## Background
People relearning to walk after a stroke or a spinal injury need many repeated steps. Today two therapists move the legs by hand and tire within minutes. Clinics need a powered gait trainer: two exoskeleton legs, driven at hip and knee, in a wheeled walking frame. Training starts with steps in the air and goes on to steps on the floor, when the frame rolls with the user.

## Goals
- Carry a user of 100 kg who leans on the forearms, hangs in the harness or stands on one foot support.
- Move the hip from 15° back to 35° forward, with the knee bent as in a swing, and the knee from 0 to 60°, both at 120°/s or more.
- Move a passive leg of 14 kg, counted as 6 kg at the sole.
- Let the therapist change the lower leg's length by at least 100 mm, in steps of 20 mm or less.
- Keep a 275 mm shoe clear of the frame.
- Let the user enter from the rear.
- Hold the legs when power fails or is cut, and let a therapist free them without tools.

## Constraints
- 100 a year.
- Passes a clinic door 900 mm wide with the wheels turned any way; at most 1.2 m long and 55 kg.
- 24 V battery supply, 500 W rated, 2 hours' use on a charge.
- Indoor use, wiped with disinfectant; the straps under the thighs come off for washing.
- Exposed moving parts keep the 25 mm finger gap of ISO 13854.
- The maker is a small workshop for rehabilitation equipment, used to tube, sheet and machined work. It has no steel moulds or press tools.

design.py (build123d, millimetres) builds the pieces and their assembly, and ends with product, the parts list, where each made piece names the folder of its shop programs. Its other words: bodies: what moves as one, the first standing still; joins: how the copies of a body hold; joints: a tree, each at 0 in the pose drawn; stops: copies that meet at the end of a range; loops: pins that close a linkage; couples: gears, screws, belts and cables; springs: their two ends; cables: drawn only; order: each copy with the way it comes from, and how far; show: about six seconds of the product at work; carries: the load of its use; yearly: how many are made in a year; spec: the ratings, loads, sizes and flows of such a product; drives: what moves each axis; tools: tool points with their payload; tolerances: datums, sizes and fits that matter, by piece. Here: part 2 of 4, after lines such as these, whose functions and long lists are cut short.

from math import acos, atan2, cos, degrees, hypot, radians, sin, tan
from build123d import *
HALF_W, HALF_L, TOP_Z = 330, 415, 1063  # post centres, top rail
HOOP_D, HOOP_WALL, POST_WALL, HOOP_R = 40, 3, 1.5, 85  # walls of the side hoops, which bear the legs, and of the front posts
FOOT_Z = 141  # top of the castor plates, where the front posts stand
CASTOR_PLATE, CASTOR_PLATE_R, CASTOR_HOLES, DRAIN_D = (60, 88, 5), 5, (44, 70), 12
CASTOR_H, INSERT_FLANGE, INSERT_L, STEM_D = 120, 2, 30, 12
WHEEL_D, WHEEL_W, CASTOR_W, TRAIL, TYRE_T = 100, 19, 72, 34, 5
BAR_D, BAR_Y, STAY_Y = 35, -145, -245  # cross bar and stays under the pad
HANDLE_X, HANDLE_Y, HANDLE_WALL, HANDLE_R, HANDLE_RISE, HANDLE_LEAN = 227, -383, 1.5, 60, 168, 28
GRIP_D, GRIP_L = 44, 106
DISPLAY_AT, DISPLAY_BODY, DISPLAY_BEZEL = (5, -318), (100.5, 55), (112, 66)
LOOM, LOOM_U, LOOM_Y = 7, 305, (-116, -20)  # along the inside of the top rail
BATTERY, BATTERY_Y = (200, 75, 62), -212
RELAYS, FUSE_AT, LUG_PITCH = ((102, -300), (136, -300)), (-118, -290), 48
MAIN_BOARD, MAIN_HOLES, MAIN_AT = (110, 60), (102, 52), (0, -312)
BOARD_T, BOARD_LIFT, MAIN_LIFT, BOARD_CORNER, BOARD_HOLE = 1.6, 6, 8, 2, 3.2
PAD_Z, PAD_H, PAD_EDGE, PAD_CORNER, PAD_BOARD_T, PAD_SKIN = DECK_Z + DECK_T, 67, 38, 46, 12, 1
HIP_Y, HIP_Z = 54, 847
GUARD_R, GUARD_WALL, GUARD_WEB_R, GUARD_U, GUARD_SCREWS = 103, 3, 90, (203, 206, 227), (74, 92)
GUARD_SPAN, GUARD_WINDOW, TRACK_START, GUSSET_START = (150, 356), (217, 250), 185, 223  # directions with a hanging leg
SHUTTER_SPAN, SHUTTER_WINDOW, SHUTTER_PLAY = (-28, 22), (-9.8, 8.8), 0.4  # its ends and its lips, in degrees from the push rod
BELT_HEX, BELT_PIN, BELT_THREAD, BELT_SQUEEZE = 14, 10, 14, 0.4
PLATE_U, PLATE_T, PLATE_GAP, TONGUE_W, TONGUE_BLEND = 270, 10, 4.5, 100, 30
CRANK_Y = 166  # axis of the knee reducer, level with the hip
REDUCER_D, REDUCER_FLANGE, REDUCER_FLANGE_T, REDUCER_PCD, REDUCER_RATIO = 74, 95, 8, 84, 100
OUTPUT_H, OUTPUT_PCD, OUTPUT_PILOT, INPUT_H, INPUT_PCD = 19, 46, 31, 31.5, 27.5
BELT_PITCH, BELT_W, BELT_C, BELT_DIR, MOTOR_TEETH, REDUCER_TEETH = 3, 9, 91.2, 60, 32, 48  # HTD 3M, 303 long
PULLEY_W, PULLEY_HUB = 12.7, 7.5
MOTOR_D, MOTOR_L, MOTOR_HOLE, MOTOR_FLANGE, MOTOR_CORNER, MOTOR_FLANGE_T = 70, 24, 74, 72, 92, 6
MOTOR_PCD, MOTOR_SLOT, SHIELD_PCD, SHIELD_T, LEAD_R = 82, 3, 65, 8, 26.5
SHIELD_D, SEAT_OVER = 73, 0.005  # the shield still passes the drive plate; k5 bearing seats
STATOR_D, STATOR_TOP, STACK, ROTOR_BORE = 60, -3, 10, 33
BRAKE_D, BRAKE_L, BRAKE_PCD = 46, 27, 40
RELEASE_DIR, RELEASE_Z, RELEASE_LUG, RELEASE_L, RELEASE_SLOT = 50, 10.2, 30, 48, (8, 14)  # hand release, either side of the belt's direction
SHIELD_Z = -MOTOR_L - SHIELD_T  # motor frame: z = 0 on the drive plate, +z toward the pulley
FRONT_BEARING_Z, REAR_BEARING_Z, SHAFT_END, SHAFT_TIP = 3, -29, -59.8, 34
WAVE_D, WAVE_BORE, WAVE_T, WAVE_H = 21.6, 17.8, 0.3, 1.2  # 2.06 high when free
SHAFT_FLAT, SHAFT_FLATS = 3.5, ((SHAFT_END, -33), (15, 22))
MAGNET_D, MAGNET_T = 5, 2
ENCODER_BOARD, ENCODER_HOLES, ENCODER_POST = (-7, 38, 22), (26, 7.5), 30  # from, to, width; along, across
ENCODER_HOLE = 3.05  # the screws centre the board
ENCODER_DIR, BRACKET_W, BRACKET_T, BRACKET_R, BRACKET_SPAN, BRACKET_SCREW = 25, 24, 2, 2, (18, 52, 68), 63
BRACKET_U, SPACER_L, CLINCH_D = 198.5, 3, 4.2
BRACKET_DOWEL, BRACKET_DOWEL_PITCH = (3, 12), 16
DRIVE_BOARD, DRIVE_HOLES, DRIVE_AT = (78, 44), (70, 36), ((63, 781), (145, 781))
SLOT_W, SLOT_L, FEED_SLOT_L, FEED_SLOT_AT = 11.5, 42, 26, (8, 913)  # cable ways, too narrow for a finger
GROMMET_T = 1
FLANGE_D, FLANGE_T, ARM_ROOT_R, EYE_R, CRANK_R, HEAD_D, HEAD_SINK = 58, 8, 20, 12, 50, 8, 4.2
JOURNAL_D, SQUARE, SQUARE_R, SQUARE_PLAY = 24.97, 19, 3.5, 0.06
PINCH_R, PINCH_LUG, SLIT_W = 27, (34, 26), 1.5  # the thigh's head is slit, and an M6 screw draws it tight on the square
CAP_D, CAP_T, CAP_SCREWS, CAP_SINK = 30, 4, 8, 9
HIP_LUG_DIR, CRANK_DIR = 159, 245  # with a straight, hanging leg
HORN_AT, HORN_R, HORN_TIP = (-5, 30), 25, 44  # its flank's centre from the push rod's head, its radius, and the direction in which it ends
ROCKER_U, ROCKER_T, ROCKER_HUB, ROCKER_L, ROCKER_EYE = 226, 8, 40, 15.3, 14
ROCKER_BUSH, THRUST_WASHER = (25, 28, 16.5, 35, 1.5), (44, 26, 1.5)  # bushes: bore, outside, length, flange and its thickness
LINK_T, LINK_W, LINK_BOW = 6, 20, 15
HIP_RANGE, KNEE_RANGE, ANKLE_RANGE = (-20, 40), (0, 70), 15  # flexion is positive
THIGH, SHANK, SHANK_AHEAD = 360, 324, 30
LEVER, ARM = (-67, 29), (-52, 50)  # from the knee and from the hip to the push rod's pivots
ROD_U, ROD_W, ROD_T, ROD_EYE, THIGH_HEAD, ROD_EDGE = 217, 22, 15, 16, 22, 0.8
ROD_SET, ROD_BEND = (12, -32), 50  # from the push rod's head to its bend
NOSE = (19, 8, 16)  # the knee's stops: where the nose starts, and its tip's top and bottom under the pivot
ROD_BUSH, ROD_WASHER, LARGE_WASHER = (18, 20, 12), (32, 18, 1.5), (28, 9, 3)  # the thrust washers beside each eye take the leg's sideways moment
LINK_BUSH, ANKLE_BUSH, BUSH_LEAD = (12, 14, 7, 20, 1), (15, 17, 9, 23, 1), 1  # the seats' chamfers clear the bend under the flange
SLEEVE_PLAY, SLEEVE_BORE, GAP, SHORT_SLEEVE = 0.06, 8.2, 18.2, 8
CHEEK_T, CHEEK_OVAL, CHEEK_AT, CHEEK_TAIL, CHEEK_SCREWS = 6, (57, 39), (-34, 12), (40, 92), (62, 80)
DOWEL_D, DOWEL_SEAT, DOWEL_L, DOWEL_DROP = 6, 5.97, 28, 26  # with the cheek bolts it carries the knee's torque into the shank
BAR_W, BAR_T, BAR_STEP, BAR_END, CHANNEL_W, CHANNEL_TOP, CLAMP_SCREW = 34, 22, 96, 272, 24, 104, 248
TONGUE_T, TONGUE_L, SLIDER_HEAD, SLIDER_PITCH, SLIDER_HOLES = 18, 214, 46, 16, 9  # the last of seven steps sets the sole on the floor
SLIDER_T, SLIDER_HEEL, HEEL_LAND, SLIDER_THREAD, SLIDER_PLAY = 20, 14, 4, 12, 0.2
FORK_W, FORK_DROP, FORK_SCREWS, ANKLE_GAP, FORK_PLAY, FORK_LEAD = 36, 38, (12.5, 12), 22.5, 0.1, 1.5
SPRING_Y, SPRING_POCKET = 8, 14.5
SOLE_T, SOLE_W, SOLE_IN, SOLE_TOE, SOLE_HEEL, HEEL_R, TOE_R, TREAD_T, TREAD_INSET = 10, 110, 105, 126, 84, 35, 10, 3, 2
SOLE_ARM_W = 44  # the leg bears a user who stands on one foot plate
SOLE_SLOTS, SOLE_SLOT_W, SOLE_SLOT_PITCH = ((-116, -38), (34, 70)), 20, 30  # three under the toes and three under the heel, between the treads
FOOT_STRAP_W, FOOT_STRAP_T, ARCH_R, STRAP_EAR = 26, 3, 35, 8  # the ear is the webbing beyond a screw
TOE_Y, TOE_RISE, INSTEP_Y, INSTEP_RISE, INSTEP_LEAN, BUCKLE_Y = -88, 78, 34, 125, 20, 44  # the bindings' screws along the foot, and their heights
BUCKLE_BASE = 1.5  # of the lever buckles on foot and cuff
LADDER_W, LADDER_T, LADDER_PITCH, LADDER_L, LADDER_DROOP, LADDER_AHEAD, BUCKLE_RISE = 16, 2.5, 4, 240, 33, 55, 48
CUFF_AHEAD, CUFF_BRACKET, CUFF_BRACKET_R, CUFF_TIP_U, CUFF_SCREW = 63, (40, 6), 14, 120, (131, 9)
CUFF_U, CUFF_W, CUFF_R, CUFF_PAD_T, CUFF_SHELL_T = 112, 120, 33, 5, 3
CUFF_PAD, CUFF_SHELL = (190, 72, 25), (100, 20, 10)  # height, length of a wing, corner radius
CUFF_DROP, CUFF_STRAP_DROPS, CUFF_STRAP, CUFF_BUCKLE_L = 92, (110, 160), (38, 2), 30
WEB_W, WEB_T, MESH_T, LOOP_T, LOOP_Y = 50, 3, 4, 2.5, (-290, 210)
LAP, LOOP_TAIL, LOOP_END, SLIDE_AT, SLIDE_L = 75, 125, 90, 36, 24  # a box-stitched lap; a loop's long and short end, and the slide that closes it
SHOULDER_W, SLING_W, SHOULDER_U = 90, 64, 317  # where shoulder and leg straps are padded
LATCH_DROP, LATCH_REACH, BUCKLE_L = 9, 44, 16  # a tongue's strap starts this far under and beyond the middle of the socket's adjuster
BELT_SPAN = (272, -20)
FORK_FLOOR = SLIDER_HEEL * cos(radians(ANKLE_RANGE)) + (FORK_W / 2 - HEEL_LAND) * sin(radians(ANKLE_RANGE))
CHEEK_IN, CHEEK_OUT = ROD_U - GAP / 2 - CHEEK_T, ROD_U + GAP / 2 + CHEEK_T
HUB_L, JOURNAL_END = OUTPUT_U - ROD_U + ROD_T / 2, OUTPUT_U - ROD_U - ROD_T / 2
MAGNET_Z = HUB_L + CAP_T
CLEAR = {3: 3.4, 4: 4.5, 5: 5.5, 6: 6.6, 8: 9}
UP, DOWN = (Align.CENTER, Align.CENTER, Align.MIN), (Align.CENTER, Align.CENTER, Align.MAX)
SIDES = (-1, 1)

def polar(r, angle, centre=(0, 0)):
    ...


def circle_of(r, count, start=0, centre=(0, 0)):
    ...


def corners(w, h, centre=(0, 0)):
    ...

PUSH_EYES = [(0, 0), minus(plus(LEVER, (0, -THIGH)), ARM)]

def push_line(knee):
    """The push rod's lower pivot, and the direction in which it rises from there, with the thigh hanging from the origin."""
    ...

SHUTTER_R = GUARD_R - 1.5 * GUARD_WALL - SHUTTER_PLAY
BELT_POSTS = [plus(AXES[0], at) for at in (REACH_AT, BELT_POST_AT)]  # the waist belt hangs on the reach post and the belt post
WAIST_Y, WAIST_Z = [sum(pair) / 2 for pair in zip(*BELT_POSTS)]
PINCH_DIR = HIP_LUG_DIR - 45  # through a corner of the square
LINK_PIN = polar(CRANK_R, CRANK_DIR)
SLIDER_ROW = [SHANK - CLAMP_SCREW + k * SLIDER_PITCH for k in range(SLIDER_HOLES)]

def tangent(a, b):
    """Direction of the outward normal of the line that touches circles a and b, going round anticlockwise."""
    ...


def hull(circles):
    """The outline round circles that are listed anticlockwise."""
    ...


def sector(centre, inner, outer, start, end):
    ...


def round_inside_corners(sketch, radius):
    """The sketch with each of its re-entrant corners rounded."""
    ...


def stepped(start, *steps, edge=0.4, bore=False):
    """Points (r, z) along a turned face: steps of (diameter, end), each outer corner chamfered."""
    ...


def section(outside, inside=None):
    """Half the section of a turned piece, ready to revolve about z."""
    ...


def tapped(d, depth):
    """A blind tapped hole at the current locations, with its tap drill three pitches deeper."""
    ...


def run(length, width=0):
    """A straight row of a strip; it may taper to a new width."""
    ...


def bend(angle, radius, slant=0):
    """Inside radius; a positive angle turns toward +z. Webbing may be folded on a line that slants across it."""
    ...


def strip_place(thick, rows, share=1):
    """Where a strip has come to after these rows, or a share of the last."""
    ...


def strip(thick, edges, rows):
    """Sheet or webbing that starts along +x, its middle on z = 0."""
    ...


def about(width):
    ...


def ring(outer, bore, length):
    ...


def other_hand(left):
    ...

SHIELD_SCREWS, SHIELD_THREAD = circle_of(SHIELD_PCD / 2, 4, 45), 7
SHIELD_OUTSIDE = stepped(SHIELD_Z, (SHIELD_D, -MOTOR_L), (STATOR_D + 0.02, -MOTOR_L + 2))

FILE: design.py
SHIELD_INSIDE = stepped(SHIELD_Z, (16, REAR_BEARING_Z - WAVE_H), (22, -MOTOR_L + 2), bore=True)
BRAKE_SCREWS = circle_of(BRAKE_PCD / 2, 3, 60)
ENCODER_SCREWS = [(ENCODER_HOLES[0], s * ENCODER_HOLES[1]) for s in SIDES]
LEAD_HOLES = [(0, s * LEAD_R) for s in SIDES]
SHIELD_HOLES = {3: BRAKE_SCREWS + ENCODER_SCREWS, CLEAR[3]: SHIELD_SCREWS, 5: LEAD_HOLES}


def make_end_shield():
    with BuildPart() as shield:
        revolve(section(SHIELD_OUTSIDE, SHIELD_INSIDE), Axis.Z)
        for d, spots in SHIELD_HOLES.items():
            with Locations(*[(*at, -MOTOR_L + 2) for at in spots]):
                Hole(d / 2, SHIELD_T + 2)
    return shield.part


SHAFT_OUTSIDE = stepped(SHAFT_END, (7.98, REAR_BEARING_Z - 1), (8 + SEAT_OVER, REAR_BEARING_Z + 7), (12, STATOR_TOP - STACK - 1), (ROTOR_BORE - 0.04, STATOR_TOP),
                        (35, STATOR_TOP + 2), (14, FRONT_BEARING_Z), (10 + SEAT_OVER, 13), (7.98, SHAFT_TIP), edge=0.3)
MAGNET_SEAT = MAGNET_D + 0.05


def make_motor_shaft():
    with BuildPart() as shaft:
        revolve(section(SHAFT_OUTSIDE), Axis.Z)
        for start, end in SHAFT_FLATS:  # for the brake's hub and the pulley's set screw
            with Locations((SHAFT_FLAT, 0, start)):
                Box(2, 10, end - start, align=(Align.MIN, Align.CENTER, Align.MIN), mode=Mode.SUBTRACT)
        with Locations((0, 0, SHAFT_END)):
            Cylinder(MAGNET_SEAT / 2, MAGNET_T, align=UP, mode=Mode.SUBTRACT)
    return shaft.part


# ================================================================ hip and knee linkage
OUTPUT_SCREWS = circle_of(OUTPUT_PCD / 2, 8)
PILOT = (OUTPUT_PILOT - 0.04, 27, 1.5)  # diameter, bore, height


def flange_plan():
    with BuildSketch() as plan:
        Circle(FLANGE_D / 2)
        add(hull([((0, 0), ARM_ROOT_R), ((CRANK_R, 0), EYE_R)]))
    return round_inside_corners(plan.sketch, 8)


def output_flange():
    """Bolts on a reducer's output at z = 0; its arm meets the stops."""
    with BuildPart() as flange:
        extrude(flange_plan(), FLANGE_T, dir=(0, 0, 1))
        with Locations(*[(*at, FLANGE_T) for at in OUTPUT_SCREWS]):
            CounterBoreHole(CLEAR[4] / 2, HEAD_D / 2, HEAD_SINK)
        Cylinder(PILOT[0] / 2, PILOT[2], align=DOWN)
        chamfer(flange.edges().group_by(Axis.Z)[0], 0.3)
        Cylinder(PILOT[1] / 2, PILOT[2], align=DOWN, mode=Mode.SUBTRACT)
        Cylinder(PILOT[1] / 2, PILOT[2], align=UP, mode=Mode.SUBTRACT)  # clears the hollow input shaft
    return flange.part


def square_plan():
    with BuildSketch() as plan:
        RectangleRounded(SQUARE - SQUARE_PLAY, SQUARE - SQUARE_PLAY, SQUARE_R)
    return plan.sketch


HUB_END, CAP_THREAD = HUB_L - 0.3, 10
CAP_HOLES = [polar(s * CAP_SCREWS, 45) for s in SIDES]


def make_hip_hub():
    with BuildPart() as hub:
        add(output_flange())
        with Locations((0, 0, FLANGE_T)):
            Cylinder(JOURNAL_D / 2, JOURNAL_END - FLANGE_T, align=UP)  # ground; the rocker's bush runs on it
        chamfer(hub.edges().group_by(Axis.Z)[-1], 0.3)
        extrude(Pos(0, 0, FLANGE_T) * square_plan(), HUB_END - FLANGE_T)
        chamfer(hub.edges().group_by(Axis.Z)[-1], 0.3)
        with Locations(*[(*at, HUB_END) for at in CAP_HOLES]):
            tapped(4, CAP_THREAD)
    return hub.part


CAP_OUTSIDE = stepped(0, (CAP_D, CAP_T))


def make_hub_cap():
    """Holds the thigh rod against the hub's shoulder, and carries the encoder's magnet."""
    with BuildPart() as cap:
        revolve(section(CAP_OUTSIDE), Axis.Z)
        with Locations((0, 0, CAP_T)):
            Hole(MAGNET_SEAT / 2, MAGNET_T)
            with Locations(*CAP_HOLES):
                CounterSinkHole(CLEAR[4] / 2, CAP_SINK / 2, counter_sink_angle=90)
    return cap.part


POST_PIN = 6


def make_knee_crank():
    with BuildPart() as crank:
        add(output_flange())
        Hole(POST_PIN / 2)
        with Locations((CRANK_R, 0)):
            Hole(8 / 2)  # M8
    return crank.part


POST_OUTSIDE = stepped(FLANGE_T - 6, (POST_PIN + 0.03, FLANGE_T), (10, MAGNET_Z))


def make_magnet_post():
    with BuildPart() as post:
        revolve(section(POST_OUTSIDE), Axis.Z)
        with Locations((0, 0, MAGNET_Z)):
            Hole(MAGNET_SEAT / 2, MAGNET_T)
    return post.part


def rocker_plan():
    with BuildSketch() as plan:
        Circle(ROCKER_HUB / 2)
        for eye in ((ARM, ROCKER_EYE), (LINK_PIN, EYE_R - 1)):
            add(hull([((0, 0), ROCKER_HUB / 2 - 5), eye]))
    return round_inside_corners(plan.sketch, 6)


def make_left_rocker():
    """Turns on the hip hub: the link works its short arm, and its long arm works the push rod."""
    with BuildPart() as rocker:
        extrude(rocker_plan(), ROCKER_T, dir=(0, 0, 1))
        Cylinder(ROCKER_HUB / 2, ROCKER_L, align=UP)
        Hole(ROCKER_BUSH[1] / 2)
        Cone(ROCKER_BUSH[1] / 2 + ROCKER_BUSH[4], ROCKER_BUSH[1] / 2, ROCKER_BUSH[4], align=UP, mode=Mode.SUBTRACT)
        with Locations(ARM, LINK_PIN):
            Hole(8 / 2)  # M8
    return rocker.part


def make_right_rocker():
    return other_hand(make_left_rocker())


LINK_EYES = [(0, 0), (CRANK_Y - HIP_Y, 0)]


def link_plan():
    with BuildSketch() as plan:
        with BuildLine(mode=Mode.PRIVATE) as middle:
            SagittaArc(*LINK_EYES, -LINK_BOW)
        SlotArc(middle.line.edge(), LINK_W)
        with Locations(*LINK_EYES):
            Circle(EYE_R)
    return round_inside_corners(plan.sketch, 10)


def bored_plate(plan, thick, d, spots, lead=0, edge=0):
    with BuildPart() as plate:
        extrude(plan, thick / 2, both=True)
        if edge:
            chamfer(plate.faces().filter_by(Axis.Z).edges(), edge)
        with Locations(*spots):
            Hole(d / 2)
        if lead:
            chamfer(plate.edges(Select.LAST).filter_by(GeomType.CIRCLE), lead)
    return plate.part


def make_knee_link():
    """Bowed to pass under the rocker's hub."""
    return bored_plate(link_plan(), LINK_T, LINK_BUSH[1], LINK_EYES, BUSH_LEAD)


def sleeve_faces(bush, length):
    return stepped(0, (bush[0] - SLEEVE_PLAY, length), edge=0.3)


def pivot_sleeve(bush, length):
    with BuildPart() as sleeve:
        revolve(section(sleeve_faces(bush, length)), Axis.Z)
        Hole(SLEEVE_BORE / 2)
    return sleeve.part


def make_pivot_sleeve():
    return pivot_sleeve(ROD_BUSH, GAP)


def make_link_sleeve():
    return pivot_sleeve(LINK_BUSH, SHORT_SLEEVE)


def make_ankle_sleeve():
    return pivot_sleeve(ANKLE_BUSH, ANKLE_GAP)


BRACKET_ROWS = [run(BRACKET_SPAN[2] - BRACKET_SPAN[1] - BRACKET_R - BRACKET_T), bend(90, BRACKET_R),
                run(PLATE_U - BRACKET_U - 2 * BRACKET_R - BRACKET_T), bend(-90, BRACKET_R), run(BRACKET_SPAN[1] - BRACKET_SPAN[0] - BRACKET_R)]
BRACKET_FOOT = BRACKET_SPAN[2] - BRACKET_SCREW
BRACKET_HOLES = {CLEAR[3]: [(BRACKET_FOOT, 0)], BRACKET_DOWEL[0] + 0.02: [(BRACKET_FOOT, s * BRACKET_DOWEL_PITCH / 2) for s in SIDES],
                 CLINCH_D: [(BRACKET_SPAN[2] - x, y) for x, y in ENCODER_SCREWS]}


def make_encoder_bracket():
    """Reaches from the drive plate toward a joint's axis, to which two dowels centre it; x runs toward the axis."""
    with BuildPart() as bracket:
        add(strip(BRACKET_T, about(BRACKET_W), BRACKET_ROWS))
        for d, spots in BRACKET_HOLES.items():
            with Locations(*spots):
                Hole(d / 2)
    return bracket.part


def circuit_board(width, height, holes, centre=(0, 0), hole=BOARD_HOLE):
    with BuildPart() as board:
        with BuildSketch():
            with Locations(centre):
                RectangleRounded(width, height, BOARD_CORNER)
            with Locations(*holes):
                Circle(hole / 2, mode=Mode.SUBTRACT)
        extrude(amount=BOARD_T)
    return board.part


def make_encoder_board():
    """Its sensor lies over the origin."""
    start, end, width = ENCODER_BOARD
    return circuit_board(end - start, width, ENCODER_SCREWS, ((start + end) / 2, 0), ENCODER_HOLE)


def make_servo_drive_board():
    return circuit_board(*DRIVE_BOARD, corners(*DRIVE_HOLES))


def make_controller_board():
    return circuit_board(*MAIN_BOARD, corners(*MAIN_HOLES))


# ================================================================ legs
def nose_tip(drop):
    """The point of the push rod's flank that comes to lie this far under the knee's axis at full flexion."""
    (x, y), way = push_line(KNEE_RANGE[1])
    return x + ROD_W / 2 / sin(radians(way)) - (y + THIGH + drop) / tan(radians(way)), -drop


def thigh_plan():
    """Hangs from the hip at the origin. The nose at the knee meets the shank bar at straight, and the push rod at full flexion."""
    with BuildSketch() as plan:
        Circle(THIGH_HEAD)
        with Locations(Rot(0, 0, PINCH_DIR)):
            RectangleRounded(*PINCH_LUG, 2, align=(Align.MIN, Align.CENTER))
        Rectangle(ROD_W, THIGH, align=(Align.CENTER, Align.MAX))
        with Locations((0, -THIGH)):
            Circle(ROD_EYE)
            Polygon((0, 12), nose_tip(NOSE[1]), nose_tip(NOSE[2]), (-NOSE[0], -NOSE[2]), (0, -12), align=None)
    return round_inside_corners(plan.sketch, 6)


def slit_plan():
    with BuildSketch() as plan:
        with Locations(Rot(0, 0, PINCH_DIR)):
            Rectangle(2 * PINCH_LUG[0], SLIT_W, align=(Align.MIN, Align.CENTER))
    return plan.sketch


def square_hole_plan():
    with BuildSketch() as plan:
        RectangleRounded(SQUARE, SQUARE, SQUARE_R, rotation=HIP_LUG_DIR)
    return plan.sketch


GUARD_HOLES = [(0, -r) for r in GUARD_SCREWS]
PINCH_SEAT = polar(PINCH_LUG[1] / 2, PINCH_DIR - 90, polar(PINCH_R, PINCH_DIR))


def make_thigh_rod():
    with BuildPart() as rod:
        add(bored_plate(thigh_plan(), ROD_T, ROD_BUSH[1], [(0, -THIGH)], HOLE_LEAD, ROD_EDGE))
        extrude(square_hole_plan() + slit_plan(), ROD_T, both=True, mode=Mode.SUBTRACT)
        with Locations(Plane((*PINCH_SEAT, 0), z_dir=(*polar(1, PINCH_DIR - 90), 0))):
            Hole(6 / 2, PINCH_LUG[1])  # M6
            Hole(CLEAR[6] / 2, PINCH_LUG[1] / 2)
        with Locations(*GUARD_HOLES):
            Hole(3 / 2)  # M3
    return rod.part


def arc_wall(middle, start, end):
    return sector((0, 0), middle - GUARD_WALL / 2, middle + GUARD_WALL / 2, start, end)


def make_left_slot_guard():
    """Turns with the thigh and shuts the housing's slot from inside; the shutter runs between its two walls. z is the distance from the middle plane."""
    back, web, top = GUARD_U
    with BuildPart() as guard:
        with BuildSketch(Plane.XY.offset(back)):
            add(sector((0, 0), GUARD_WEB_R, GUARD_R, GUARD_SPAN[0], 270))
            add(sector((0, 0), GUARD_SCREWS[0] - 6, GUARD_R, GUSSET_START, 275))
        extrude(amount=web - back, dir=(0, 0, 1))
        extrude(Pos(0, 0, web) * sector((0, 0), GUARD_WEB_R, GUARD_R, 270, GUARD_SPAN[1]), GUARD_WALL, dir=(0, 0, 1))  # passes over the knee's encoder
        with BuildSketch(Plane.XY.offset(web)) as walls:
            for span in zip((GUARD_SPAN[0], GUARD_WINDOW[1]), (GUARD_WINDOW[0], GUARD_SPAN[1])):
                add(arc_wall(GUARD_R - GUARD_WALL / 2, *span))
            chamfer([walls.vertices().sort_by_distance(polar(GUARD_R, way))[0] for way in GUARD_WINDOW], 2)  # a fingertip slides off
            for span in zip((TRACK_START, GUARD_WINDOW[1]), (GUARD_WINDOW[0], 270)):
                add(arc_wall(SHUTTER_R - GUARD_WALL - SHUTTER_PLAY, *span))
            Rectangle(ROD_W + 2 * SHUTTER_PLAY, 3 * GUARD_R, mode=Mode.SUBTRACT)
        extrude(amount=top - web, dir=(0, 0, 1))
        with Locations((0, -sum(GUARD_SCREWS) / 2, back)):
            Box(ROD_W, GUARD_SCREWS[1] - GUARD_SCREWS[0] + 14, ROD_U - ROD_T / 2 - back, align=UP)
        with Locations(*GUARD_HOLES):
            Hole(CLEAR[3] / 2, top)
    return guard.part


def make_right_slot_guard():
    return other_hand(make_left_slot_guard())


def make_left_shutter():
    """Straddles the push rod, which lies on +x and carries it to and fro across the slot guard's window."""
    back = GUARD_U[1] + SHUTTER_PLAY
    with BuildPart() as shutter:
        extrude(Pos(0, 0, back) * arc_wall(SHUTTER_R, *SHUTTER_SPAN), ROD_U - ROD_T / 2 - SHUTTER_PLAY - back, dir=(0, 0, 1))
        with BuildSketch(Plane.XY.offset(back)):
            for lip, end in zip(SHUTTER_WINDOW, SHUTTER_SPAN):
                add(arc_wall(SHUTTER_R, *sorted((lip, end))))
                with Locations(polar(SHUTTER_R, lip)):
                    Circle(GUARD_WALL / 2 - 0.1)
        extrude(amount=GUARD_U[2] - back, dir=(0, 0, 1))
    return shutter.part


def make_right_shutter():
    return other_hand(make_left_shutter())


def horn_plan():
    tip = polar(HORN_R, HORN_TIP, HORN_AT)
    with BuildSketch() as plan:
        with BuildLine():
            flank = CenterArc(HORN_AT, HORN_R, -90, 90 + HORN_TIP)
            Polyline(tip, polar(ROD_EYE, tangent((tip, 0), (PUSH_EYES[0], ROD_EYE))), flank @ 0)
        make_face()
        fillet(plan.vertices().sort_by(Axis.Y)[-1], 3)
    return plan.sketch


def push_rod_plan():
    with BuildSketch() as plan:
        with BuildLine(mode=Mode.PRIVATE) as middle:
            FilletPolyline(PUSH_EYES[0], ROD_SET, PUSH_EYES[1], radius=ROD_BEND)
        SlotArc(middle.wire(), ROD_W)
        add(horn_plan())
        with Locations(*PUSH_EYES):
            Circle(ROD_EYE)
    return round_inside_corners(plan.sketch, 8)


def make_push_rod():
    return bored_plate(push_rod_plan(), ROD_T, ROD_BUSH[1], PUSH_EYES, HOLE_LEAD, ROD_EDGE)


PIVOT_HOLE, HOLE_LEAD = 8.4, 0.4
CHEEK_HOLES = {PIVOT_HOLE: [(0, 0), LEVER], CLEAR[6]: [(-SHANK_AHEAD, -z) for z in CHEEK_SCREWS], DOWEL_D: [(-SHANK_AHEAD, -DOWEL_DROP)]}

def cheek_plan():
    with BuildSketch() as plan:
        with Locations(CHEEK_AT):
            Ellipse(*CHEEK_OVAL, rotation=degrees(atan2(LEVER[1], LEVER[0])))
        with Locations((-SHANK_AHEAD, 0)):
            RectangleRounded(*CHEEK_TAIL, 3, align=(Align.CENTER, Align.MAX))
    return round_inside_corners(plan.sketch, 20)


def make_knee_cheek():
    """The knee's axis is at the origin."""
    with BuildPart() as cheek:
        extrude(cheek_plan(), CHEEK_T / 2, both=True)
        for d, spots in CHEEK_HOLES.items():
            with Locations(*spots):
                Hole(d / 2)
            if d != CLEAR[6]:
                chamfer(cheek.edges(Select.LAST).filter_by(GeomType.CIRCLE), HOLE_LEAD)
    return cheek.part


BAR_HOLES = [(z, 0) for z in (*CHEEK_SCREWS, CLAMP_SCREW - SLIDER_PITCH, CLAMP_SCREW)]
BAR_TOP = BAR_T - GAP / 2


def make_shank_bar():
    """x runs down from the knee; the slider's channel opens toward the leg, on +z."""
    with BuildPart() as bar:
        with BuildSketch(Plane.XY.offset(-GAP / 2)):
            with Locations((NOSE[2], 0)):
                Rectangle(BAR_END - NOSE[2], BAR_W, align=(Align.MIN, Align.CENTER))
        extrude(amount=BAR_T)
        with BuildSketch(Plane.XY.offset(BAR_TOP)):  # thinner between the cheeks
            Rectangle(BAR_STEP, BAR_W, align=(Align.MIN, Align.CENTER))
        extrude(amount=GAP - BAR_T, mode=Mode.SUBTRACT)
        with BuildSketch(Plane.XY.offset(BAR_TOP)):
            with Locations((BAR_END, 0)):
                SlotOverall(2 * (BAR_END - CHANNEL_TOP), CHANNEL_W)
        extrude(amount=-TONGUE_T, mode=Mode.SUBTRACT)
        with Locations(*BAR_HOLES):
            Hole(CLEAR[6] / 2)
        with Locations((DOWEL_DROP, 0, GAP / 2)):
            CounterSinkHole(DOWEL_SEAT / 2, DOWEL_SEAT / 2 + HOLE_LEAD, counter_sink_angle=90)
    return bar.part


def slider_plan():
    """The springs press on the flat of its heel, and the sloping lands beside them are the ankle's stops."""
    half = [(-SLIDER_HEEL, FORK_W / 2 - HEEL_LAND), (HEEL_LAND * tan(radians(ANKLE_RANGE)) - SLIDER_HEEL, FORK_W / 2), (0, FORK_W / 2), (SLIDER_HEEL, BAR_W / 2), (SLIDER_HEAD, BAR_W / 2)]
    with BuildSketch() as plan:
        Polygon(*[(x, -y) for x, y in half], *half[::-1], align=None)
        SlotOverall(TONGUE_L, CHANNEL_W - SLIDER_PLAY, align=(Align.MIN, Align.CENTER))
        fillet(plan.vertices().filter_by(lambda v: abs(v.X - SLIDER_HEAD) < 0.1 and abs(v.Y) < CHANNEL_W / 2), 4.5)
    return plan.sketch


def make_shank_slider():
    """x runs up from the ankle; its row of threads sets the shank's length. They are blind, so that the face which the user's weight stretches is whole."""
    step = TONGUE_T - SLIDER_T / 2
    with BuildPart() as slider:
        add(bored_plate(slider_plan(), SLIDER_T, ANKLE_BUSH[1], [(0, 0)], BUSH_LEAD))
        with Locations((SLIDER_HEAD, 0, step)):
            Box(TONGUE_L, BAR_W, SLIDER_T, align=(Align.MIN, Align.CENTER, Align.MIN), mode=Mode.SUBTRACT)
        with Locations(*[(x, 0, step) for x in SLIDER_ROW]):
            tapped(6, SLIDER_THREAD)
    return slider.part


FORK_SLOT, FORK_THREAD = ANKLE_GAP + FORK_PLAY, 10
FORK_T = FORK_SLOT + 2 * CHEEK_T


def fork_plan():
    with BuildSketch() as plan:
        Circle(FORK_W / 2)
        Rectangle(FORK_W, FORK_DROP, align=(Align.CENTER, Align.MAX))
    return plan.sketch


def make_ankle_fork():
    """The ankle's axis is z, and y is up; the slider's heel stops on the fork's floor."""
    with BuildPart() as fork:
        add(bored_plate(fork_plan(), FORK_T, 8, [(0, 0)], HOLE_LEAD))
        with Locations((0, -FORK_FLOOR)):
            Box(2 * FORK_W, 2 * FORK_W, FORK_SLOT, align=(Align.CENTER, Align.MIN, Align.CENTER), mode=Mode.SUBTRACT)
        with BuildSketch(Plane.YZ):  # leads the sleeve in
            Polygon(*[(FORK_W / 2 - y, s * (FORK_SLOT / 2 + FORK_LEAD - y)) for y, s in ((0, -1), (0, 1), (FORK_LEAD, 1), (FORK_LEAD, -1))], align=None)
        extrude(amount=FORK_W, both=True, mode=Mode.SUBTRACT)
        with Locations(*[Location((s * SPRING_Y, -FORK_FLOOR, 0), (-90, 0, 0)) for s in SIDES]):
            Hole(SPRING_POCKET / 2, FORK_DROP)
        with Locations(*[Location((x, -FORK_DROP, z), (90, 0, 0)) for x, z in corners(2 * FORK_SCREWS[0], 2 * FORK_SCREWS[1])]):
            tapped(5, FORK_THREAD)
    return fork.part


SOLE_SCREWS = corners(2 * FORK_SCREWS[1], 2 * FORK_SCREWS[0])
EDGE_SCREWS, EDGE_THREAD = ((-1, TOE_Y), (1, TOE_Y), (-1, INSTEP_Y), (1, BUCKLE_Y)), 10  # inner or outer edge, place along the foot


def sole_plan(inset=0):
    """x runs outward and y rearward from under the ankle."""
    with BuildSketch() as plan:
        with Locations((-SOLE_IN, (SOLE_HEEL - SOLE_TOE) / 2)):
            Rectangle(SOLE_W - 2 * inset, SOLE_HEEL + SOLE_TOE - 2 * inset)
        fillet(plan.vertices().group_by(Axis.Y)[-1], HEEL_R - inset)
        fillet(plan.vertices().group_by(Axis.Y)[0], TOE_R - inset)
    return plan.sketch


def foot_plan():
    with BuildSketch() as plan:
        add(sole_plan())
        with Locations((FORK_T / 2, 0)):
            RectangleRounded(SOLE_IN, SOLE_ARM_W, 2, align=(Align.MAX, Align.CENTER))
        for start, end in SOLE_SLOTS:
            with Locations((-SOLE_IN, (start + end) / 2)):
                with GridLocations(SOLE_SLOT_PITCH, 0, 3, 1):
                    SlotOverall(end - start, SOLE_SLOT_W, rotation=90, mode=Mode.SUBTRACT)
    return round_inside_corners(plan.sketch, 4)


def make_foot_plate():
    with BuildPart() as plate:
        add(bored_plate(foot_plan(), SOLE_T, CLEAR[5], SOLE_SCREWS))
        with Locations(*[Location((-SOLE_IN + s * SOLE_W / 2, y, 0), (0, s * 90, 0)) for s, y in EDGE_SCREWS]):
            tapped(4, EDGE_THREAD)
    return plate.part


def make_foot_tread():
    with BuildPart() as tread:
        extrude(sole_plan(TREAD_INSET), TREAD_T / 2, both=True)
    return tread.part


# Each binding has two halves, and a toothed ladder on one runs through a ratchet buckle on the other.
ARCH_FLAT = SOLE_W - 2 * ARCH_R
BINDINGS = {
    "toe_strap": [run(STRAP_EAR + TOE_RISE - ARCH_R), bend(90, ARCH_R), run(ARCH_FLAT)],
    "ankle_strap": [run(STRAP_EAR + INSTEP_RISE - ARCH_R), bend(90, ARCH_R), run(ARCH_FLAT + BUCKLE_BASE), bend(90, ARCH_R), run(30)],
    "buckle_strap": [run(STRAP_EAR + BUCKLE_RISE + 17)],
}
TOE_LADDER = [run(STRAP_EAR + TOE_RISE + FOOT_STRAP_T + BUCKLE_BASE - ARCH_R), bend(90, ARCH_R), run(70)]


def foot_strap(rows):
    with BuildPart() as strap:
        add(strip(FOOT_STRAP_T, about(FOOT_STRAP_W), rows))
        with Locations((STRAP_EAR, 0)):
            Cylinder(CLEAR[4] / 2, 2 * FOOT_STRAP_T, mode=Mode.SUBTRACT)
    return strap.part


def make_toe_strap():
    return foot_strap(BINDINGS["toe_strap"])


def make_ankle_strap():
    return foot_strap(BINDINGS["ankle_strap"])


def make_buckle_strap():
    return foot_strap(BINDINGS["buckle_strap"])


CUFF_BRACKET_REAR = 14
CUFF_BRACKET_ROWS = [run(CUFF_BRACKET_REAR + CUFF_AHEAD - CUFF_BRACKET_R - CUFF_BRACKET[1]), bend(90, CUFF_BRACKET_R),
                     run(CHEEK_IN - CUFF_BRACKET[1] - CUFF_BRACKET_R - CUFF_TIP_U)]
CUFF_BRACKET_DROP = sum(CHEEK_SCREWS) / 2


def make_cuff_bracket():
    with BuildPart() as bracket:
        add(strip(CUFF_BRACKET[1], about(CUFF_BRACKET[0]), CUFF_BRACKET_ROWS))
        with Locations(*[(CUFF_BRACKET_REAR, z - CUFF_BRACKET_DROP) for z in CHEEK_SCREWS]):
            Hole(CLEAR[6] / 2)
        with Locations(*[(CUFF_BRACKET_REAR + CUFF_AHEAD, s * CUFF_SCREW[1], CHEEK_IN - CUFF_BRACKET[1] / 2 - CUFF_SCREW[0]) for s in SIDES]):
            Cylinder(4 / 2, 4 * CUFF_BRACKET[1], rotation=(0, 90, 0), mode=Mode.SUBTRACT)  # M4
    return bracket.part


CUFF_FLAT = CUFF_W - 2 * CUFF_R


def cuff_rows(wing, radius):
    return [run(wing), bend(90, radius), run(CUFF_FLAT), bend(90, radius), run(wing)]


def cuff_layer(size, thick, radius):
    """Runs forward along the outside of the calf, across the shin and back along the inside."""
    with BuildPart() as layer:
        add(strip(thick, about(size[0]), cuff_rows(size[1], radius)))
        fillet(layer.edges().filter_by(Axis.Z).group_by(Axis.X)[0], size[2])
    return layer.part


SHELL_R, SHELL_SINK = CUFF_R + CUFF_PAD_T, 9
SHELL_OUT_U = CUFF_U + CUFF_W / 2 + CUFF_PAD_T + CUFF_SHELL_T / 2


def make_cuff_shell():
    with BuildPart() as shell:
        add(cuff_layer(CUFF_SHELL, CUFF_SHELL_T, SHELL_R))
        with Locations(*[Location((CUFF_SHELL[1] + SHELL_R, s * CUFF_SCREW[1], SHELL_OUT_U - CUFF_SCREW[0]), (0, -90, 0)) for s in SIDES]):
            CounterSinkHole(CLEAR[4] / 2, SHELL_SINK / 2, 2 * CUFF_SHELL_T, counter_sink_angle=90)
    return shell.part


def make_cuff_pad():
    return cuff_layer(CUFF_PAD, CUFF_PAD_T, CUFF_R)


# Sewn on the inner wing; it goes round the calf and through a cam buckle on the outer wing, and its tail is pulled forward.
CUFF_STRAP_START, CUFF_STRAP_R = 32, 45  # behind the start of the wing
CUFF_STRAP_ROWS = [run(85), bend(90, CUFF_STRAP_R), run(CUFF_W + 2 * (CUFF_PAD_T - CUFF_STRAP_R) + BUCKLE_BASE), bend(90, CUFF_STRAP_R), run(79), bend(-40, 8), run(25)]


def make_cuff_strap():
    return strip(CUFF_STRAP[1], about(CUFF_STRAP[0]), CUFF_STRAP_ROWS)


# ================================================================ harness
# Every strap is cut straight. The rows lay it as it lies without a user.
# The leg straps carry the user: each is buckled to a rear strap and a drop strap, runs under a thigh, and comes off for washing.
# Those straps are sewn flat on the long ends of the loops; a loop is then laid round its rail, and both its ends go through a steel slide.
# The belts close ahead of the pelvis and behind it.
# The shoulder straps cross behind the back and buckle to the front straps; their ends are sewn across the rear loops
LOOP_R, LOOP_PLIES = HOOP_D / 2 - 0.5 + LOOP_T, LOOP_T + 0.2  # pulled tight round the rail; from the middle of one end to that of the other
LOOP_NECK = degrees(acos((LOOP_R - 2 * LOOP_T - LOOP_PLIES) / (LOOP_R + LOOP_T)))
HANG, LEFT_WRAP = 177, 135
TAIL_TURNS = (163, 121)  # the front and rear loops' ends leave the rail so far round from its outside
ONTO_PAD = [run(290), bend(-180, 4, -52), run(32), bend(-129, 10, -14), run(120, SHOULDER_W)]
SLING = [run(65), bend(202, 8, -50.25), run(139, SLING_W), bend(-16.9, 200, 0.3), run(180), run(60, WEB_W), run(30.5), bend(180, MESH_T, 41), run(45)]
BELT_FOLDS = [run(85), bend(180, 2 * WEB_T), run(85), bend(-180, WEB_T)]


def mirrored(rows):
    return [(angle, size, -more if angle else more) for angle, size, more in rows]


STRAPS = {  # thickness and rows
    "rail_loop": (LOOP_T, [run(LOOP_TAIL), bend(360 - LOOP_NECK, LOOP_R - LOOP_T), bend(LOOP_NECK - 180, LOOP_T), run(LOOP_END)]),
    "right_front_strap": (WEB_T, [run(HANG), bend(TAIL_TURNS[0], LOOP_R), run(15)]),
    "left_front_strap": (WEB_T, [bend(LEFT_WRAP + 41, LOOP_R), run(78.5), bend(49, PAD_EDGE), run(50)]),
    "right_shoulder_strap": (MESH_T, mirrored([*ONTO_PAD, bend(-44, PAD_EDGE, -14), run(200), bend(-10, 500, -14), run(140), run(120, WEB_W), bend(16, 200, -14), run(20)])),
    "left_shoulder_strap": (MESH_T, [*ONTO_PAD, bend(-51, PAD_EDGE, -14), run(408), run(150, WEB_W), bend(-49, PAD_EDGE, -14), run(25)]),
    "drop_strap": (WEB_T, [run(86), run(BUCKLE_L), bend(17, 30), run(84)]),
    "rear_strap": (WEB_T, [run(90.5), bend(59, 18), run(120), bend(-10, 30), run(14), bend(10, 30), run(10), run(55)]),
    "right_leg_strap": (MESH_T, mirrored(SLING)),
    "left_leg_strap": (MESH_T, SLING),
    "right_waist_belt": (WEB_T, [*BELT_FOLDS, run(BELT_SPAN[0] - BELT_SPAN[1]), bend(-180, WEB_T), run(95), bend(180, WEB_T), run(95), bend(-180, 2 * WEB_T), run(70)]),
    "left_waist_belt": (WEB_T, [run(BELT_SPAN[0] - BELT_SPAN[1])]),
}
BELT_HOLES = {s: [(BELT_SPAN[0] - y, s * (WAIST_Z - z)) for y, z in BELT_POSTS] for s in SIDES}


def webbing(name):
    thick, rows = STRAPS[name]
    return strip(thick, about(WEB_W), rows)


def make_rail_loop():
    return webbing("rail_loop")


def make_right_front_strap():
    return webbing("right_front_strap")


def make_left_front_strap():
    return webbing("left_front_strap")


def make_right_shoulder_strap():
    return webbing("right_shoulder_strap")


def make_left_shoulder_strap():
    return webbing("left_shoulder_strap")


def make_drop_strap():
    return webbing("drop_strap")


def make_rear_strap():
    return webbing("rear_strap")


def make_right_leg_strap():
    return webbing("right_leg_strap")


def make_left_leg_strap():
    return webbing("left_leg_strap")


def waist_belt(name, side, folds):
    with BuildPart() as belt:
        add(webbing(name))
        with Locations(*[strip_place(WEB_T, folds) * Pos(*at) for at in BELT_HOLES[side]]):
            Cylinder(BELT_PIN / 2, 2 * WEB_T, mode=Mode.SUBTRACT)
    return belt.part


def make_right_waist_belt():  # its two long ends are folded away beside the housing
    return waist_belt("right_waist_belt", -1, BELT_FOLDS)


def make_left_waist_belt():
    return waist_belt("left_waist_belt", 1, [])


# ================================================================ bought parts
def screw(d, length, head):
    """head: "cap" (ISO 4762), "button" (ISO 7380) or "flat" (ISO 10642)."""
    key = {3: 2.5, 4: 3, 5: 4, 6: 5, 8: 6}[d] * (1 if head == "cap" else 0.8)
    wide = {"cap": {3: 5.5, 4: 7, 5: 8.5, 6: 10, 8: 13}, "button": {3: 5.7, 4: 7.6, 5: 9.5, 6: 10.5, 8: 14}, "flat": {3: 6.72, 4: 8.96, 5: 11.2}}[head][d] / 2
    top = {"cap": d, "button": 0.55 * d, "flat": 0}[head]
    crown = {"cap": [(d / 2, 0), (wide, 0), (wide, 0.9 * d), (0.9 * wide, d)],
             "button": [(d / 2, 0), (wide, 0), (wide, 0.08 * d), (0.85 * wide, 0.3 * d), (0.55 * wide, top)],
             "flat": [(d / 2, d / 2 - wide), (wide, 0)]}[head]
    with BuildPart() as part:
        revolve(section([(0.4 * d, -length), (d / 2, 0.1 * d - length), *crown]), Axis.Z)
        with BuildSketch(Plane.XY.offset(top)):
            RegularPolygon(key / 2, 6, major_radius=False)
        extrude(amount=-0.4 * d, mode=Mode.SUBTRACT)
    return part.part


def hexagon(flats, length, bore, stud=0):
    """A nut or standoff on z = 0; a stud points down."""
    with BuildPart() as part:
        with BuildSketch():
            RegularPolygon(flats / 2, 6, major_radius=False)
        extrude(amount=length)
        with Locations((0, 0, length)):
            Hole(bore / 2, length - 1 if stud else length)
        if stud:
            Cylinder(bore / 2, stud, align=DOWN)
    return part.part


def lock_nut(d):
    flats, high, over = {4: (7, 3.2, 5), 6: (10, 5.2, 7), 8: (13, 6.8, 9.2)}[d]
    with BuildPart() as nut:
        add(hexagon(flats, high, d))
        add(ring(0.92 * flats, d, over))
    return nut.part


WASHER = {4: (9, 4.3, 0.8), 6: (12, 6.4, 1.6), 8: (16, 8.4, 1.6)}
WASHER_T = WASHER[8][2]


def bearing(bore, outer, width):
    land = bore + 0.32 * (outer - bore)
    track = lambda play: stepped(0, (land + play, width / 3 + play / 4), (land - 1.2 + play, 2 * width / 3 - play / 4), (land + play, width), edge=0.1, bore=play > 0)
    rings = []
    for outside, inside in ((track(0), stepped(0, (bore, width), edge=0.3, bore=True)), (stepped(0, (outer, width), edge=0.3), track(0.2))):
        with BuildPart() as part:
            revolve(section(outside, inside), Axis.Z)
        rings.append(part.part)
    return rings


def lathed(start, *steps, bore=0):
    with BuildPart() as part:
        revolve(section(stepped(start, *steps, edge=0.3)), Axis.Z)
        if bore:
            Hole(bore / 2)
    return part.part


def dowel(d, length):
    with BuildPart() as pin:
        revolve(section(stepped(0, (d, length), edge=0.1 * d)), Axis.Z)
    return pin.part


def flanged_bush(bore, outer, length, flange, thick):
    """Its flange lies above z = 0."""
    with BuildPart() as bush:
        Cylinder(outer / 2, length - thick, align=DOWN)
        Cylinder(flange / 2, thick, align=UP)
        Hole(bore / 2)
    return bush.part


# castors: the swivel is z, the floor z = 0, and the wheels trail toward +x
AXLE = Plane((TRAIL, 0, WHEEL_D / 2), z_dir=(0, 1, 0))
HOOD_TOP, HOOD_W, MOUNT_T = CASTOR_H - 15, CASTOR_W - 2 * WHEEL_W - 2, 3
MOUNT_Z = FOOT_Z - CASTOR_PLATE[2] - MOUNT_T


def castor_collar():
    with BuildPart() as collar:
        with Locations((0, 0, HOOD_TOP)):
            Cylinder(24, CASTOR_H - HOOD_TOP, align=UP)
            fillet(collar.edges().group_by(Axis.Z)[-1], 4)
            Cylinder(13.9 / 2, 45, align=DOWN)
    return collar.part


def make_castor_stem_mount():
    with BuildPart() as mount:
        add(castor_collar())
        with Locations((0, 0, CASTOR_H)):
            Cylinder(STEM_D / 2, 25, align=UP)
    return mount.part


def make_castor_plate_mount():
    with BuildPart() as mount:
        add(castor_collar())
        with Locations((0, 0, CASTOR_H)):
            Cylinder(19, MOUNT_Z - CASTOR_H, align=UP)
        with BuildSketch(Plane.XY.offset(MOUNT_Z)):
            RectangleRounded(CASTOR_PLATE[0] - 2, CASTOR_PLATE[1] - 2, 6)
            with Locations(*corners(*CASTOR_HOLES)):
                Circle(CLEAR[6] / 2, mode=Mode.SUBTRACT)
        extrude(amount=MOUNT_T)
    return mount.part


def pedal_lugs():
    """By which the pedals hang in the hood."""
    with BuildPart() as lugs:
        with Locations(*[(TRAIL + 12, s * HOOD_W / 4, HOOD_TOP - 11) for s in SIDES]):
            Box(8, 10, 10)
            Box(14, 5, 5, align=(Align.MIN, Align.CENTER, Align.CENTER))
    return lugs.part


def make_castor_hood():
    with BuildPart() as hood:
        with Locations((0, 0, 22)):
            Cylinder(23, HOOD_TOP - 22, align=UP)
        fillet(hood.edges().group_by(Axis.Z)[0], 14)
        with BuildSketch(Plane.XZ):
            with Locations((TRAIL, WHEEL_D / 2)):
                Circle(WHEEL_D / 2 - 4)
            Polygon((0, 40), (TRAIL + 30, 60), (TRAIL + 22, HOOD_TOP - 2), (0, HOOD_TOP - 2), align=None)
        extrude(amount=HOOD_W / 2, both=True)
        with Locations(AXLE):
            Cylinder(5.1, CASTOR_W, mode=Mode.SUBTRACT)
            with Locations(*[(0, 0, s * (HOOD_W + CASTOR_W) / 2) for s in SIDES]):
                Cylinder(WHEEL_D / 2 + 1.5, CASTOR_W, mode=Mode.SUBTRACT)
        with Locations((0, 0, HOOD_TOP)):
            Hole(7, 46)
        add(pedal_lugs(), mode=Mode.SUBTRACT)
    return hood.part


def make_castor_wheels():
    """Both wheels on their axle, along z."""
    with BuildPart() as wheels:
        with Locations(*[(0, 0, s * (CASTOR_W - WHEEL_W) / 2) for s in SIDES]):
            Cylinder(WHEEL_D / 2, WHEEL_W)
        fillet(wheels.edges().filter_by(GeomType.CIRCLE), 4)
        with Locations(*[(0, 0, s * (CASTOR_W + HOOD_W + 0.2) / 4) for s in SIDES]):
            Cylinder(9, (CASTOR_W - HOOD_W - 0.2) / 2)
        Cylinder(5, CASTOR_W)
        Hole(2)
    return wheels.part


def make_castor_discs():
    """The two wheel covers and the pin between them."""
    r = WHEEL_D / 2 - TYRE_T
    half = [(2, CASTOR_W / 2), (r, CASTOR_W / 2), (r - 2, CASTOR_W / 2 + 1.2), (r / 2, CASTOR_W / 2 + 2)]
    with BuildPart() as discs:
        revolve(section([(x, -z) for x, z in half[::-1]] + half), Axis.Z)
    return discs.part


def castor_pedal(*sides):
    """Lies on one or both halves of the hood's back, and spreads into a tread behind the wheels."""
    with BuildPart() as pedal:
        with BuildSketch(Plane.XZ):
            Polygon((TRAIL + 22, HOOD_TOP - 2), (TRAIL + 26, 82), (TRAIL + 38, 78), (TRAIL + 47, 62), (TRAIL + 54, 62), (TRAIL + 54, 72),
                    (TRAIL + 36, HOOD_TOP - 8), (TRAIL + 25, HOOD_TOP + 4), align=None)
        extrude(amount=HOOD_W / 2, both=True)
        with BuildSketch(Plane((TRAIL + 51, 0, 63), z_dir=(-0.15, 0, 1), x_dir=(1, 0, 0.15))):
            Ellipse(25, 27)
            Rectangle(50, 60, align=(Align.MAX, Align.CENTER), mode=Mode.SUBTRACT)
        extrude(amount=6)
        add(pedal_lugs())
        add(make_castor_hood(), mode=Mode.SUBTRACT)
        if len(sides) == 1:
            split(bisect_by=Plane((0, sides[0] * 0.4, 0), z_dir=(0, sides[0], 0)))
    return pedal.part


# drives
def pulley_r(teeth):
    return teeth * BELT_PITCH / radians(360) - 0.38


def toothed_rim(teeth, flanges):
    with BuildPart() as rim:
        with BuildSketch():
            Circle(pulley_r(teeth))
            with PolarLocations(pulley_r(teeth) - 0.3, teeth):
                Circle(0.95, mode=Mode.SUBTRACT)
        extrude(amount=PULLEY_W)
        with Locations(*[(0, 0, z) for z in (0, PULLEY_W - 1.2)[:flanges]]):
            Cylinder(pulley_r(teeth) + 2, 1.2, align=UP)
    return rim.part


def make_motor_pulley():
    """With its set screw down on the shaft's flat. It has no outer flange, so that the belt slides on."""
    with BuildPart() as pulley:
        add(toothed_rim(MOTOR_TEETH, 1))
        Cylinder(10, PULLEY_HUB, align=DOWN)
        Hole(4)
        with Locations((10, 0, -PULLEY_HUB / 2)):
            Cylinder(2, 8, rotation=(0, -90, 0), align=(Align.CENTER, Align.CENTER, Align.MIN), mode=Mode.SUBTRACT)
    return pulley.part


INPUT_SCREWS, PULLEY_FLOOR = circle_of(INPUT_PCD / 2, 6), 6


def make_reducer_pulley():
    with BuildPart() as pulley:
        add(toothed_rim(REDUCER_TEETH, 2))
        Cylinder(20.96 / 2, 2, align=DOWN)
        with Locations((0, 0, PULLEY_W)):
            CounterBoreHole(8, 18, PULLEY_W - PULLEY_FLOOR)
        with Locations(*INPUT_SCREWS):
            Hole(CLEAR[3] / 2)
    return pulley.part


def make_timing_belt():
    with BuildPart() as belt:
        for grow, mode in ((1.2, Mode.ADD), (0, Mode.SUBTRACT)):
            extrude(hull([((0, 0), pulley_r(REDUCER_TEETH) + grow), ((BELT_C, 0), pulley_r(MOTOR_TEETH) + grow)]), BELT_W / 2, both=True, mode=mode)
    return belt.part


def make_reducer_housing():
    """Seats on z = 0 with its output on +z."""
    with BuildPart() as case:
        add(lathed(-25.5, (REDUCER_D - 0.02, 0), (REDUCER_FLANGE, REDUCER_FLANGE_T), (REDUCER_D, OUTPUT_H - 1), bore=26.9))
        with PolarLocations(REDUCER_PCD / 2, 12):
            Hole(3.5 / 2)
        with Locations((0, 0, 2)):
            Cylinder(31.1, OUTPUT_H, align=UP, mode=Mode.SUBTRACT)
    return case.part


def make_reducer_output():
    with BuildPart() as output:
        add(lathed(2.1, (62, OUTPUT_H), bore=26.2))
        with Locations((0, 0, OUTPUT_H)):
            Hole(OUTPUT_PILOT / 2, 2)
            with Locations(*OUTPUT_SCREWS):
                Hole(4 / 2, 8)
    return output.part


def make_reducer_input():
    with BuildPart() as shaft:
        add(lathed(-INPUT_H, (34, -25.6), (26, OUTPUT_H + 1), bore=21))
        with Locations(*[(*at, -INPUT_H) for at in INPUT_SCREWS]):
            Cylinder(3 / 2, 5, align=UP, mode=Mode.SUBTRACT)
    return shaft.part


def make_motor_stator():
    """Laminations with 18 slots, on z = 0."""
    with BuildPart() as stator:
        add(ring(STATOR_D, 43, STACK))
        with PolarLocations(22, 18):
            Box(3, 2, 2 * STACK, mode=Mode.SUBTRACT)
    return stator.part


def make_motor_winding():
    return ring(56.4, 44, 4.5)


def make_motor_rotor():
    """Steel ring with 20 magnets."""
    with BuildPart() as rotor:
        add(ring(41.8, ROTOR_BORE, STACK))
        with PolarLocations(21, 20):
            Box(3, 0.8, 2 * STACK, mode=Mode.SUBTRACT)
    return rotor.part


def make_wave_washer():
    wave = (WAVE_H - WAVE_T) / 2
    rims = [Edge.make_spline([(*polar(d / 2, a), wave + wave * cos(radians(3 * a))) for a in range(0, 360, 10)], periodic=True) for d in (WAVE_BORE, WAVE_D)]
    with BuildPart() as washer:
        extrude(Face.make_surface_from_curves(*rims), WAVE_T, dir=(0, 0, 1))
    return washer.part


RELEASE_THREAD = 6


def make_brake_body():
    """Flange on z = 0, then room for the disc, then armature and coil."""
    with BuildPart() as body:
        add(lathed(0, (BRAKE_D, BRAKE_L), bore=14))
        with Locations((0, 0, 2)):
            Cylinder(BRAKE_D, 4.2, align=UP, mode=Mode.SUBTRACT)
        with Locations(*BRAKE_SCREWS):
            Cylinder(2.5, BRAKE_L, align=UP)
            Hole(3.2 / 2)
        with Locations(*[Plane((*polar(RELEASE_LUG, s * RELEASE_DIR), RELEASE_Z), x_dir=(0, 0, 1), z_dir=(*polar(1, s * RELEASE_DIR), 0)) for s in SIDES]):
            Box(8, 9, RELEASE_LUG - BRAKE_D / 2 + 0.8, align=DOWN)
            Hole(5 / 2, RELEASE_THREAD + 1)
    return body.part


def make_release_lever():
    """Pushed toward the user's side, it lifts the armature, and the joint can be moved by hand."""
    return lathed(-RELEASE_THREAD, (5, RELEASE_L - 12), (12, RELEASE_L))


def make_brake_disc():
    with BuildPart() as disc:
        add(lathed(2.1, (33, 6.1), (13, 10)))
        with BuildSketch():
            Circle(4)
            with Locations((SHAFT_FLAT + 0.02, 0)):
                Rectangle(2, 8, align=(Align.MIN, Align.CENTER), mode=Mode.SUBTRACT)
        extrude(amount=BRAKE_L, mode=Mode.SUBTRACT)
    return disc.part


# electrics; panel parts have the panel's face on z = 0
def block(size, radius):
    with BuildPart() as part:
        with BuildSketch():
            RectangleRounded(*size[:2], radius)
        extrude(amount=size[2])
    return part.part


def slot_grommet(length, thick):
    """Its flange lies on z = 0."""
    with BuildPart() as grommet:
        for grow, amount, mode in ((2 * GROMMET_T, -thick, Mode.ADD), (4 * GROMMET_T, GROMMET_T, Mode.ADD), (0, -thick, Mode.SUBTRACT), (0, GROMMET_T, Mode.SUBTRACT)):
            with BuildSketch():
                SlotOverall(length + grow, SLOT_W + grow, rotation=90)
            extrude(amount=amount, mode=mode)
    return grommet.part


def make_loom_clip():
    """The loom runs along z through the origin, and the rail lies toward +x."""
    with BuildPart() as clip:
        Box(LOOM + 4, LOOM + 4, 16)
        Hole(LOOM / 2)
        with Locations((HALF_W - LOOM_U, 0)):
            Hole(HOOP_D / 2)
    return clip.part


def make_battery():
    with BuildPart() as pack:
        Box(*BATTERY, align=UP)
        fillet(pack.edges(), 5)
    return pack.part


def lugged(size):
    """A relay or fuse holder with two screw lugs and two tabs."""
    with BuildPart() as part:
        add(block(size, 2))
        with BuildSketch():
            SlotCenterToCenter(LUG_PITCH, 12)
            with GridLocations(LUG_PITCH, 0, 2, 1):
                Circle(CLEAR[4] / 2, mode=Mode.SUBTRACT)
        extrude(amount=2)
        with Locations(*[(s * 8, 0, size[2]) for s in SIDES]):
            Box(0.8, 6.3, 8, align=UP)
    return part.part


def make_stop_button_head():
    with BuildPart() as head:
        with Locations((0, 0, 6)):
            Cylinder(16, 13, align=UP)
        fillet(head.edges().group_by(Axis.Z)[-1], 4)
        with Locations((0, 0, 13)):
            with PolarLocations(16.5, 12):
                Cylinder(1.5, 14, mode=Mode.SUBTRACT)
    return head.part


def make_display():
    with BuildPart() as display:
        add(block((*DISPLAY_BEZEL, 1.5), 3))
        add(Pos(0, 0, -12) * block((*DISPLAY_BODY, 12), 2))
    return display.part


def make_grip():
    with BuildPart() as grip:
        Cylinder(GRIP_D / 2, GRIP_L, align=DOWN)
        fillet(grip.edges().filter_by(GeomType.CIRCLE), 3)
        Hole(BAR_D / 2 - 0.5)
    return grip.part


def make_handle_plug():
    with BuildPart() as plug:
        Cylinder(BAR_D / 2, 4, align=UP)
        fillet(plug.edges().group_by(Axis.Z)[-1], 3)
        Cylinder(BAR_D / 2 - HANDLE_WALL - 1.5, 14, align=DOWN)
        with Locations(*[(0, 0, -z) for z in (4, 8, 12)]):
            Cylinder(BAR_D / 2 - HANDLE_WALL, 1)
        Cylinder(BAR_D / 2 - HANDLE_WALL - 3, 14, align=DOWN, mode=Mode.SUBTRACT)
    return plug.part


def ladder(rows, hole=False):
    """Its last straight is toothed on the side of -z."""
    with BuildPart() as part:
        add(strip(LADDER_T, about(LADDER_W), rows))
        end = strip_place(LADDER_T, rows)
        with Locations(*[end * Pos(-LADDER_PITCH * k, 0, -LADDER_T / 2) * Rot(0, 20, 0) for k in range(2, int(rows[-1][1] * 0.85 / LADDER_PITCH))]):
            Box(2, LADDER_W - 4, 1, mode=Mode.SUBTRACT)
        if hole:
            with Locations((STRAP_EAR, 0)):
                Cylinder(CLEAR[4] / 2, 2 * LADDER_T, mode=Mode.SUBTRACT)
    return part.part


def lever_buckle(width, thick, length):
    """Sewn down by its base on z = 0."""
    high = BUCKLE_BASE + thick + 3.5
    with BuildPart() as part:
        Box(length, width + 10, high, align=UP)
        fillet(part.edges().filter_by(Axis.Z), 3)
        chamfer(part.edges().group_by(Axis.Z)[-1], 1)
        with Locations(Pos(0, 0, high) * Rot(0, -10, 0)):
            Box(length - 4, width, 3)
        with Locations((0, 0, BUCKLE_BASE + thick / 2)):
            Box(2 * length, width + 0.5, thick - 0.4, mode=Mode.SUBTRACT)
    return part.part


LATCH_T, PRONG_W, PRONG_T, PRONG_L = 9, 40, 5, 26


def adjuster(start):
    """The end of a buckle that grips the webbing, which runs along x."""
    with BuildPart() as part:
        with Locations((start, 0)):
            Box(BUCKLE_L, WEB_W + 10, LATCH_T, align=(Align.MIN, Align.CENTER, Align.CENTER))
        fillet(part.edges().filter_by(Axis.Z), 3)
    return part.part


def strap_slide(plies):
    with BuildPart() as slide:
        Box(SLIDE_L, WEB_W + 10, plies + 3)
        fillet(slide.edges().filter_by(Axis.Z), 4)
        Box(SLIDE_L, WEB_W + 1, plies - 0.4, mode=Mode.SUBTRACT)
        with GridLocations(SLIDE_L / 2 - 2, 0, 2, 1):
            Box(6, WEB_W + 1, plies + 3, mode=Mode.SUBTRACT)
    return slide.part

def make_buckle_socket():
    """The strap is pulled through it to length."""
    with BuildPart() as socket:
        with Locations((-BUCKLE_L / 2, 0, -LATCH_DROP)):
            Box(LATCH_REACH + BUCKLE_L / 2 - 4, WEB_W + 4, LATCH_T, align=(Align.MIN, Align.CENTER, Align.CENTER))
        fillet(socket.edges().filter_by(Axis.Z), 3)
        add(adjuster(-BUCKLE_L / 2))
        Box(2 * BUCKLE_L, WEB_W + 0.5, WEB_T - 0.4, mode=Mode.SUBTRACT)
        with Locations((LATCH_REACH - 4, 0, -LATCH_DROP)):
            Box(2 * PRONG_L + 2, PRONG_W + 0.4, PRONG_T + 0.4, mode=Mode.SUBTRACT)
            with Locations(*[(7 - PRONG_L, s * (WEB_W / 2 + 3)) for s in SIDES]):  # for the fingers
                Cylinder(9, LATCH_T, mode=Mode.SUBTRACT)
    return socket.part


def make_buckle_tongue():
    """Its strap starts at the origin; the prongs point along -x."""
    with BuildPart() as tongue:
        add(adjuster(-4))
        with Locations((-4, 0)):
            Box(PRONG_L, PRONG_W, PRONG_T, align=(Align.MAX, Align.CENTER, Align.CENTER))
            with Locations(*[(-3, s * PRONG_W / 4) for s in SIDES]):
                Box(PRONG_L, PRONG_W / 4, PRONG_T, align=(Align.MAX, Align.CENTER, Align.CENTER), mode=Mode.SUBTRACT)
        Box(BUCKLE_L, WEB_W + 0.5, WEB_T, align=(Align.MIN, Align.CENTER, Align.CENTER), mode=Mode.SUBTRACT)
    return tongue.part


# ================================================================ places
OUT, IN, AFT, FORE, ABOVE, BELOW = (1, 0, 0), (-1, 0, 0), (0, 1, 0), (0, -1, 0), (0, 0, 1), (0, 0, -1)


def spot(side, u, at, z_dir=OUT, x_dir=AFT):
    """A place on one side: u from the middle plane, at = (y, z); directions are mirrored with the side."""
    flip = lambda v: (side * v[0], *v[1:])
    return Plane((side * u, *at), x_dir=flip(x_dir), z_dir=flip(z_dir)).location


def upright(side, u, at=(0, 0)):
    """For flat and handed pieces, whose x and y are the frame's y and z."""
    return Plane((side * u, *at), x_dir=AFT, z_dir=OUT).location


def heading(angle):
    return (0, *polar(1, angle))


def swing(at, angle):
    return Pos(0, *at) * Rot(angle, 0, 0) * Pos(0, -at[0], -at[1])


FLIP = Rot(180, 0, 0)
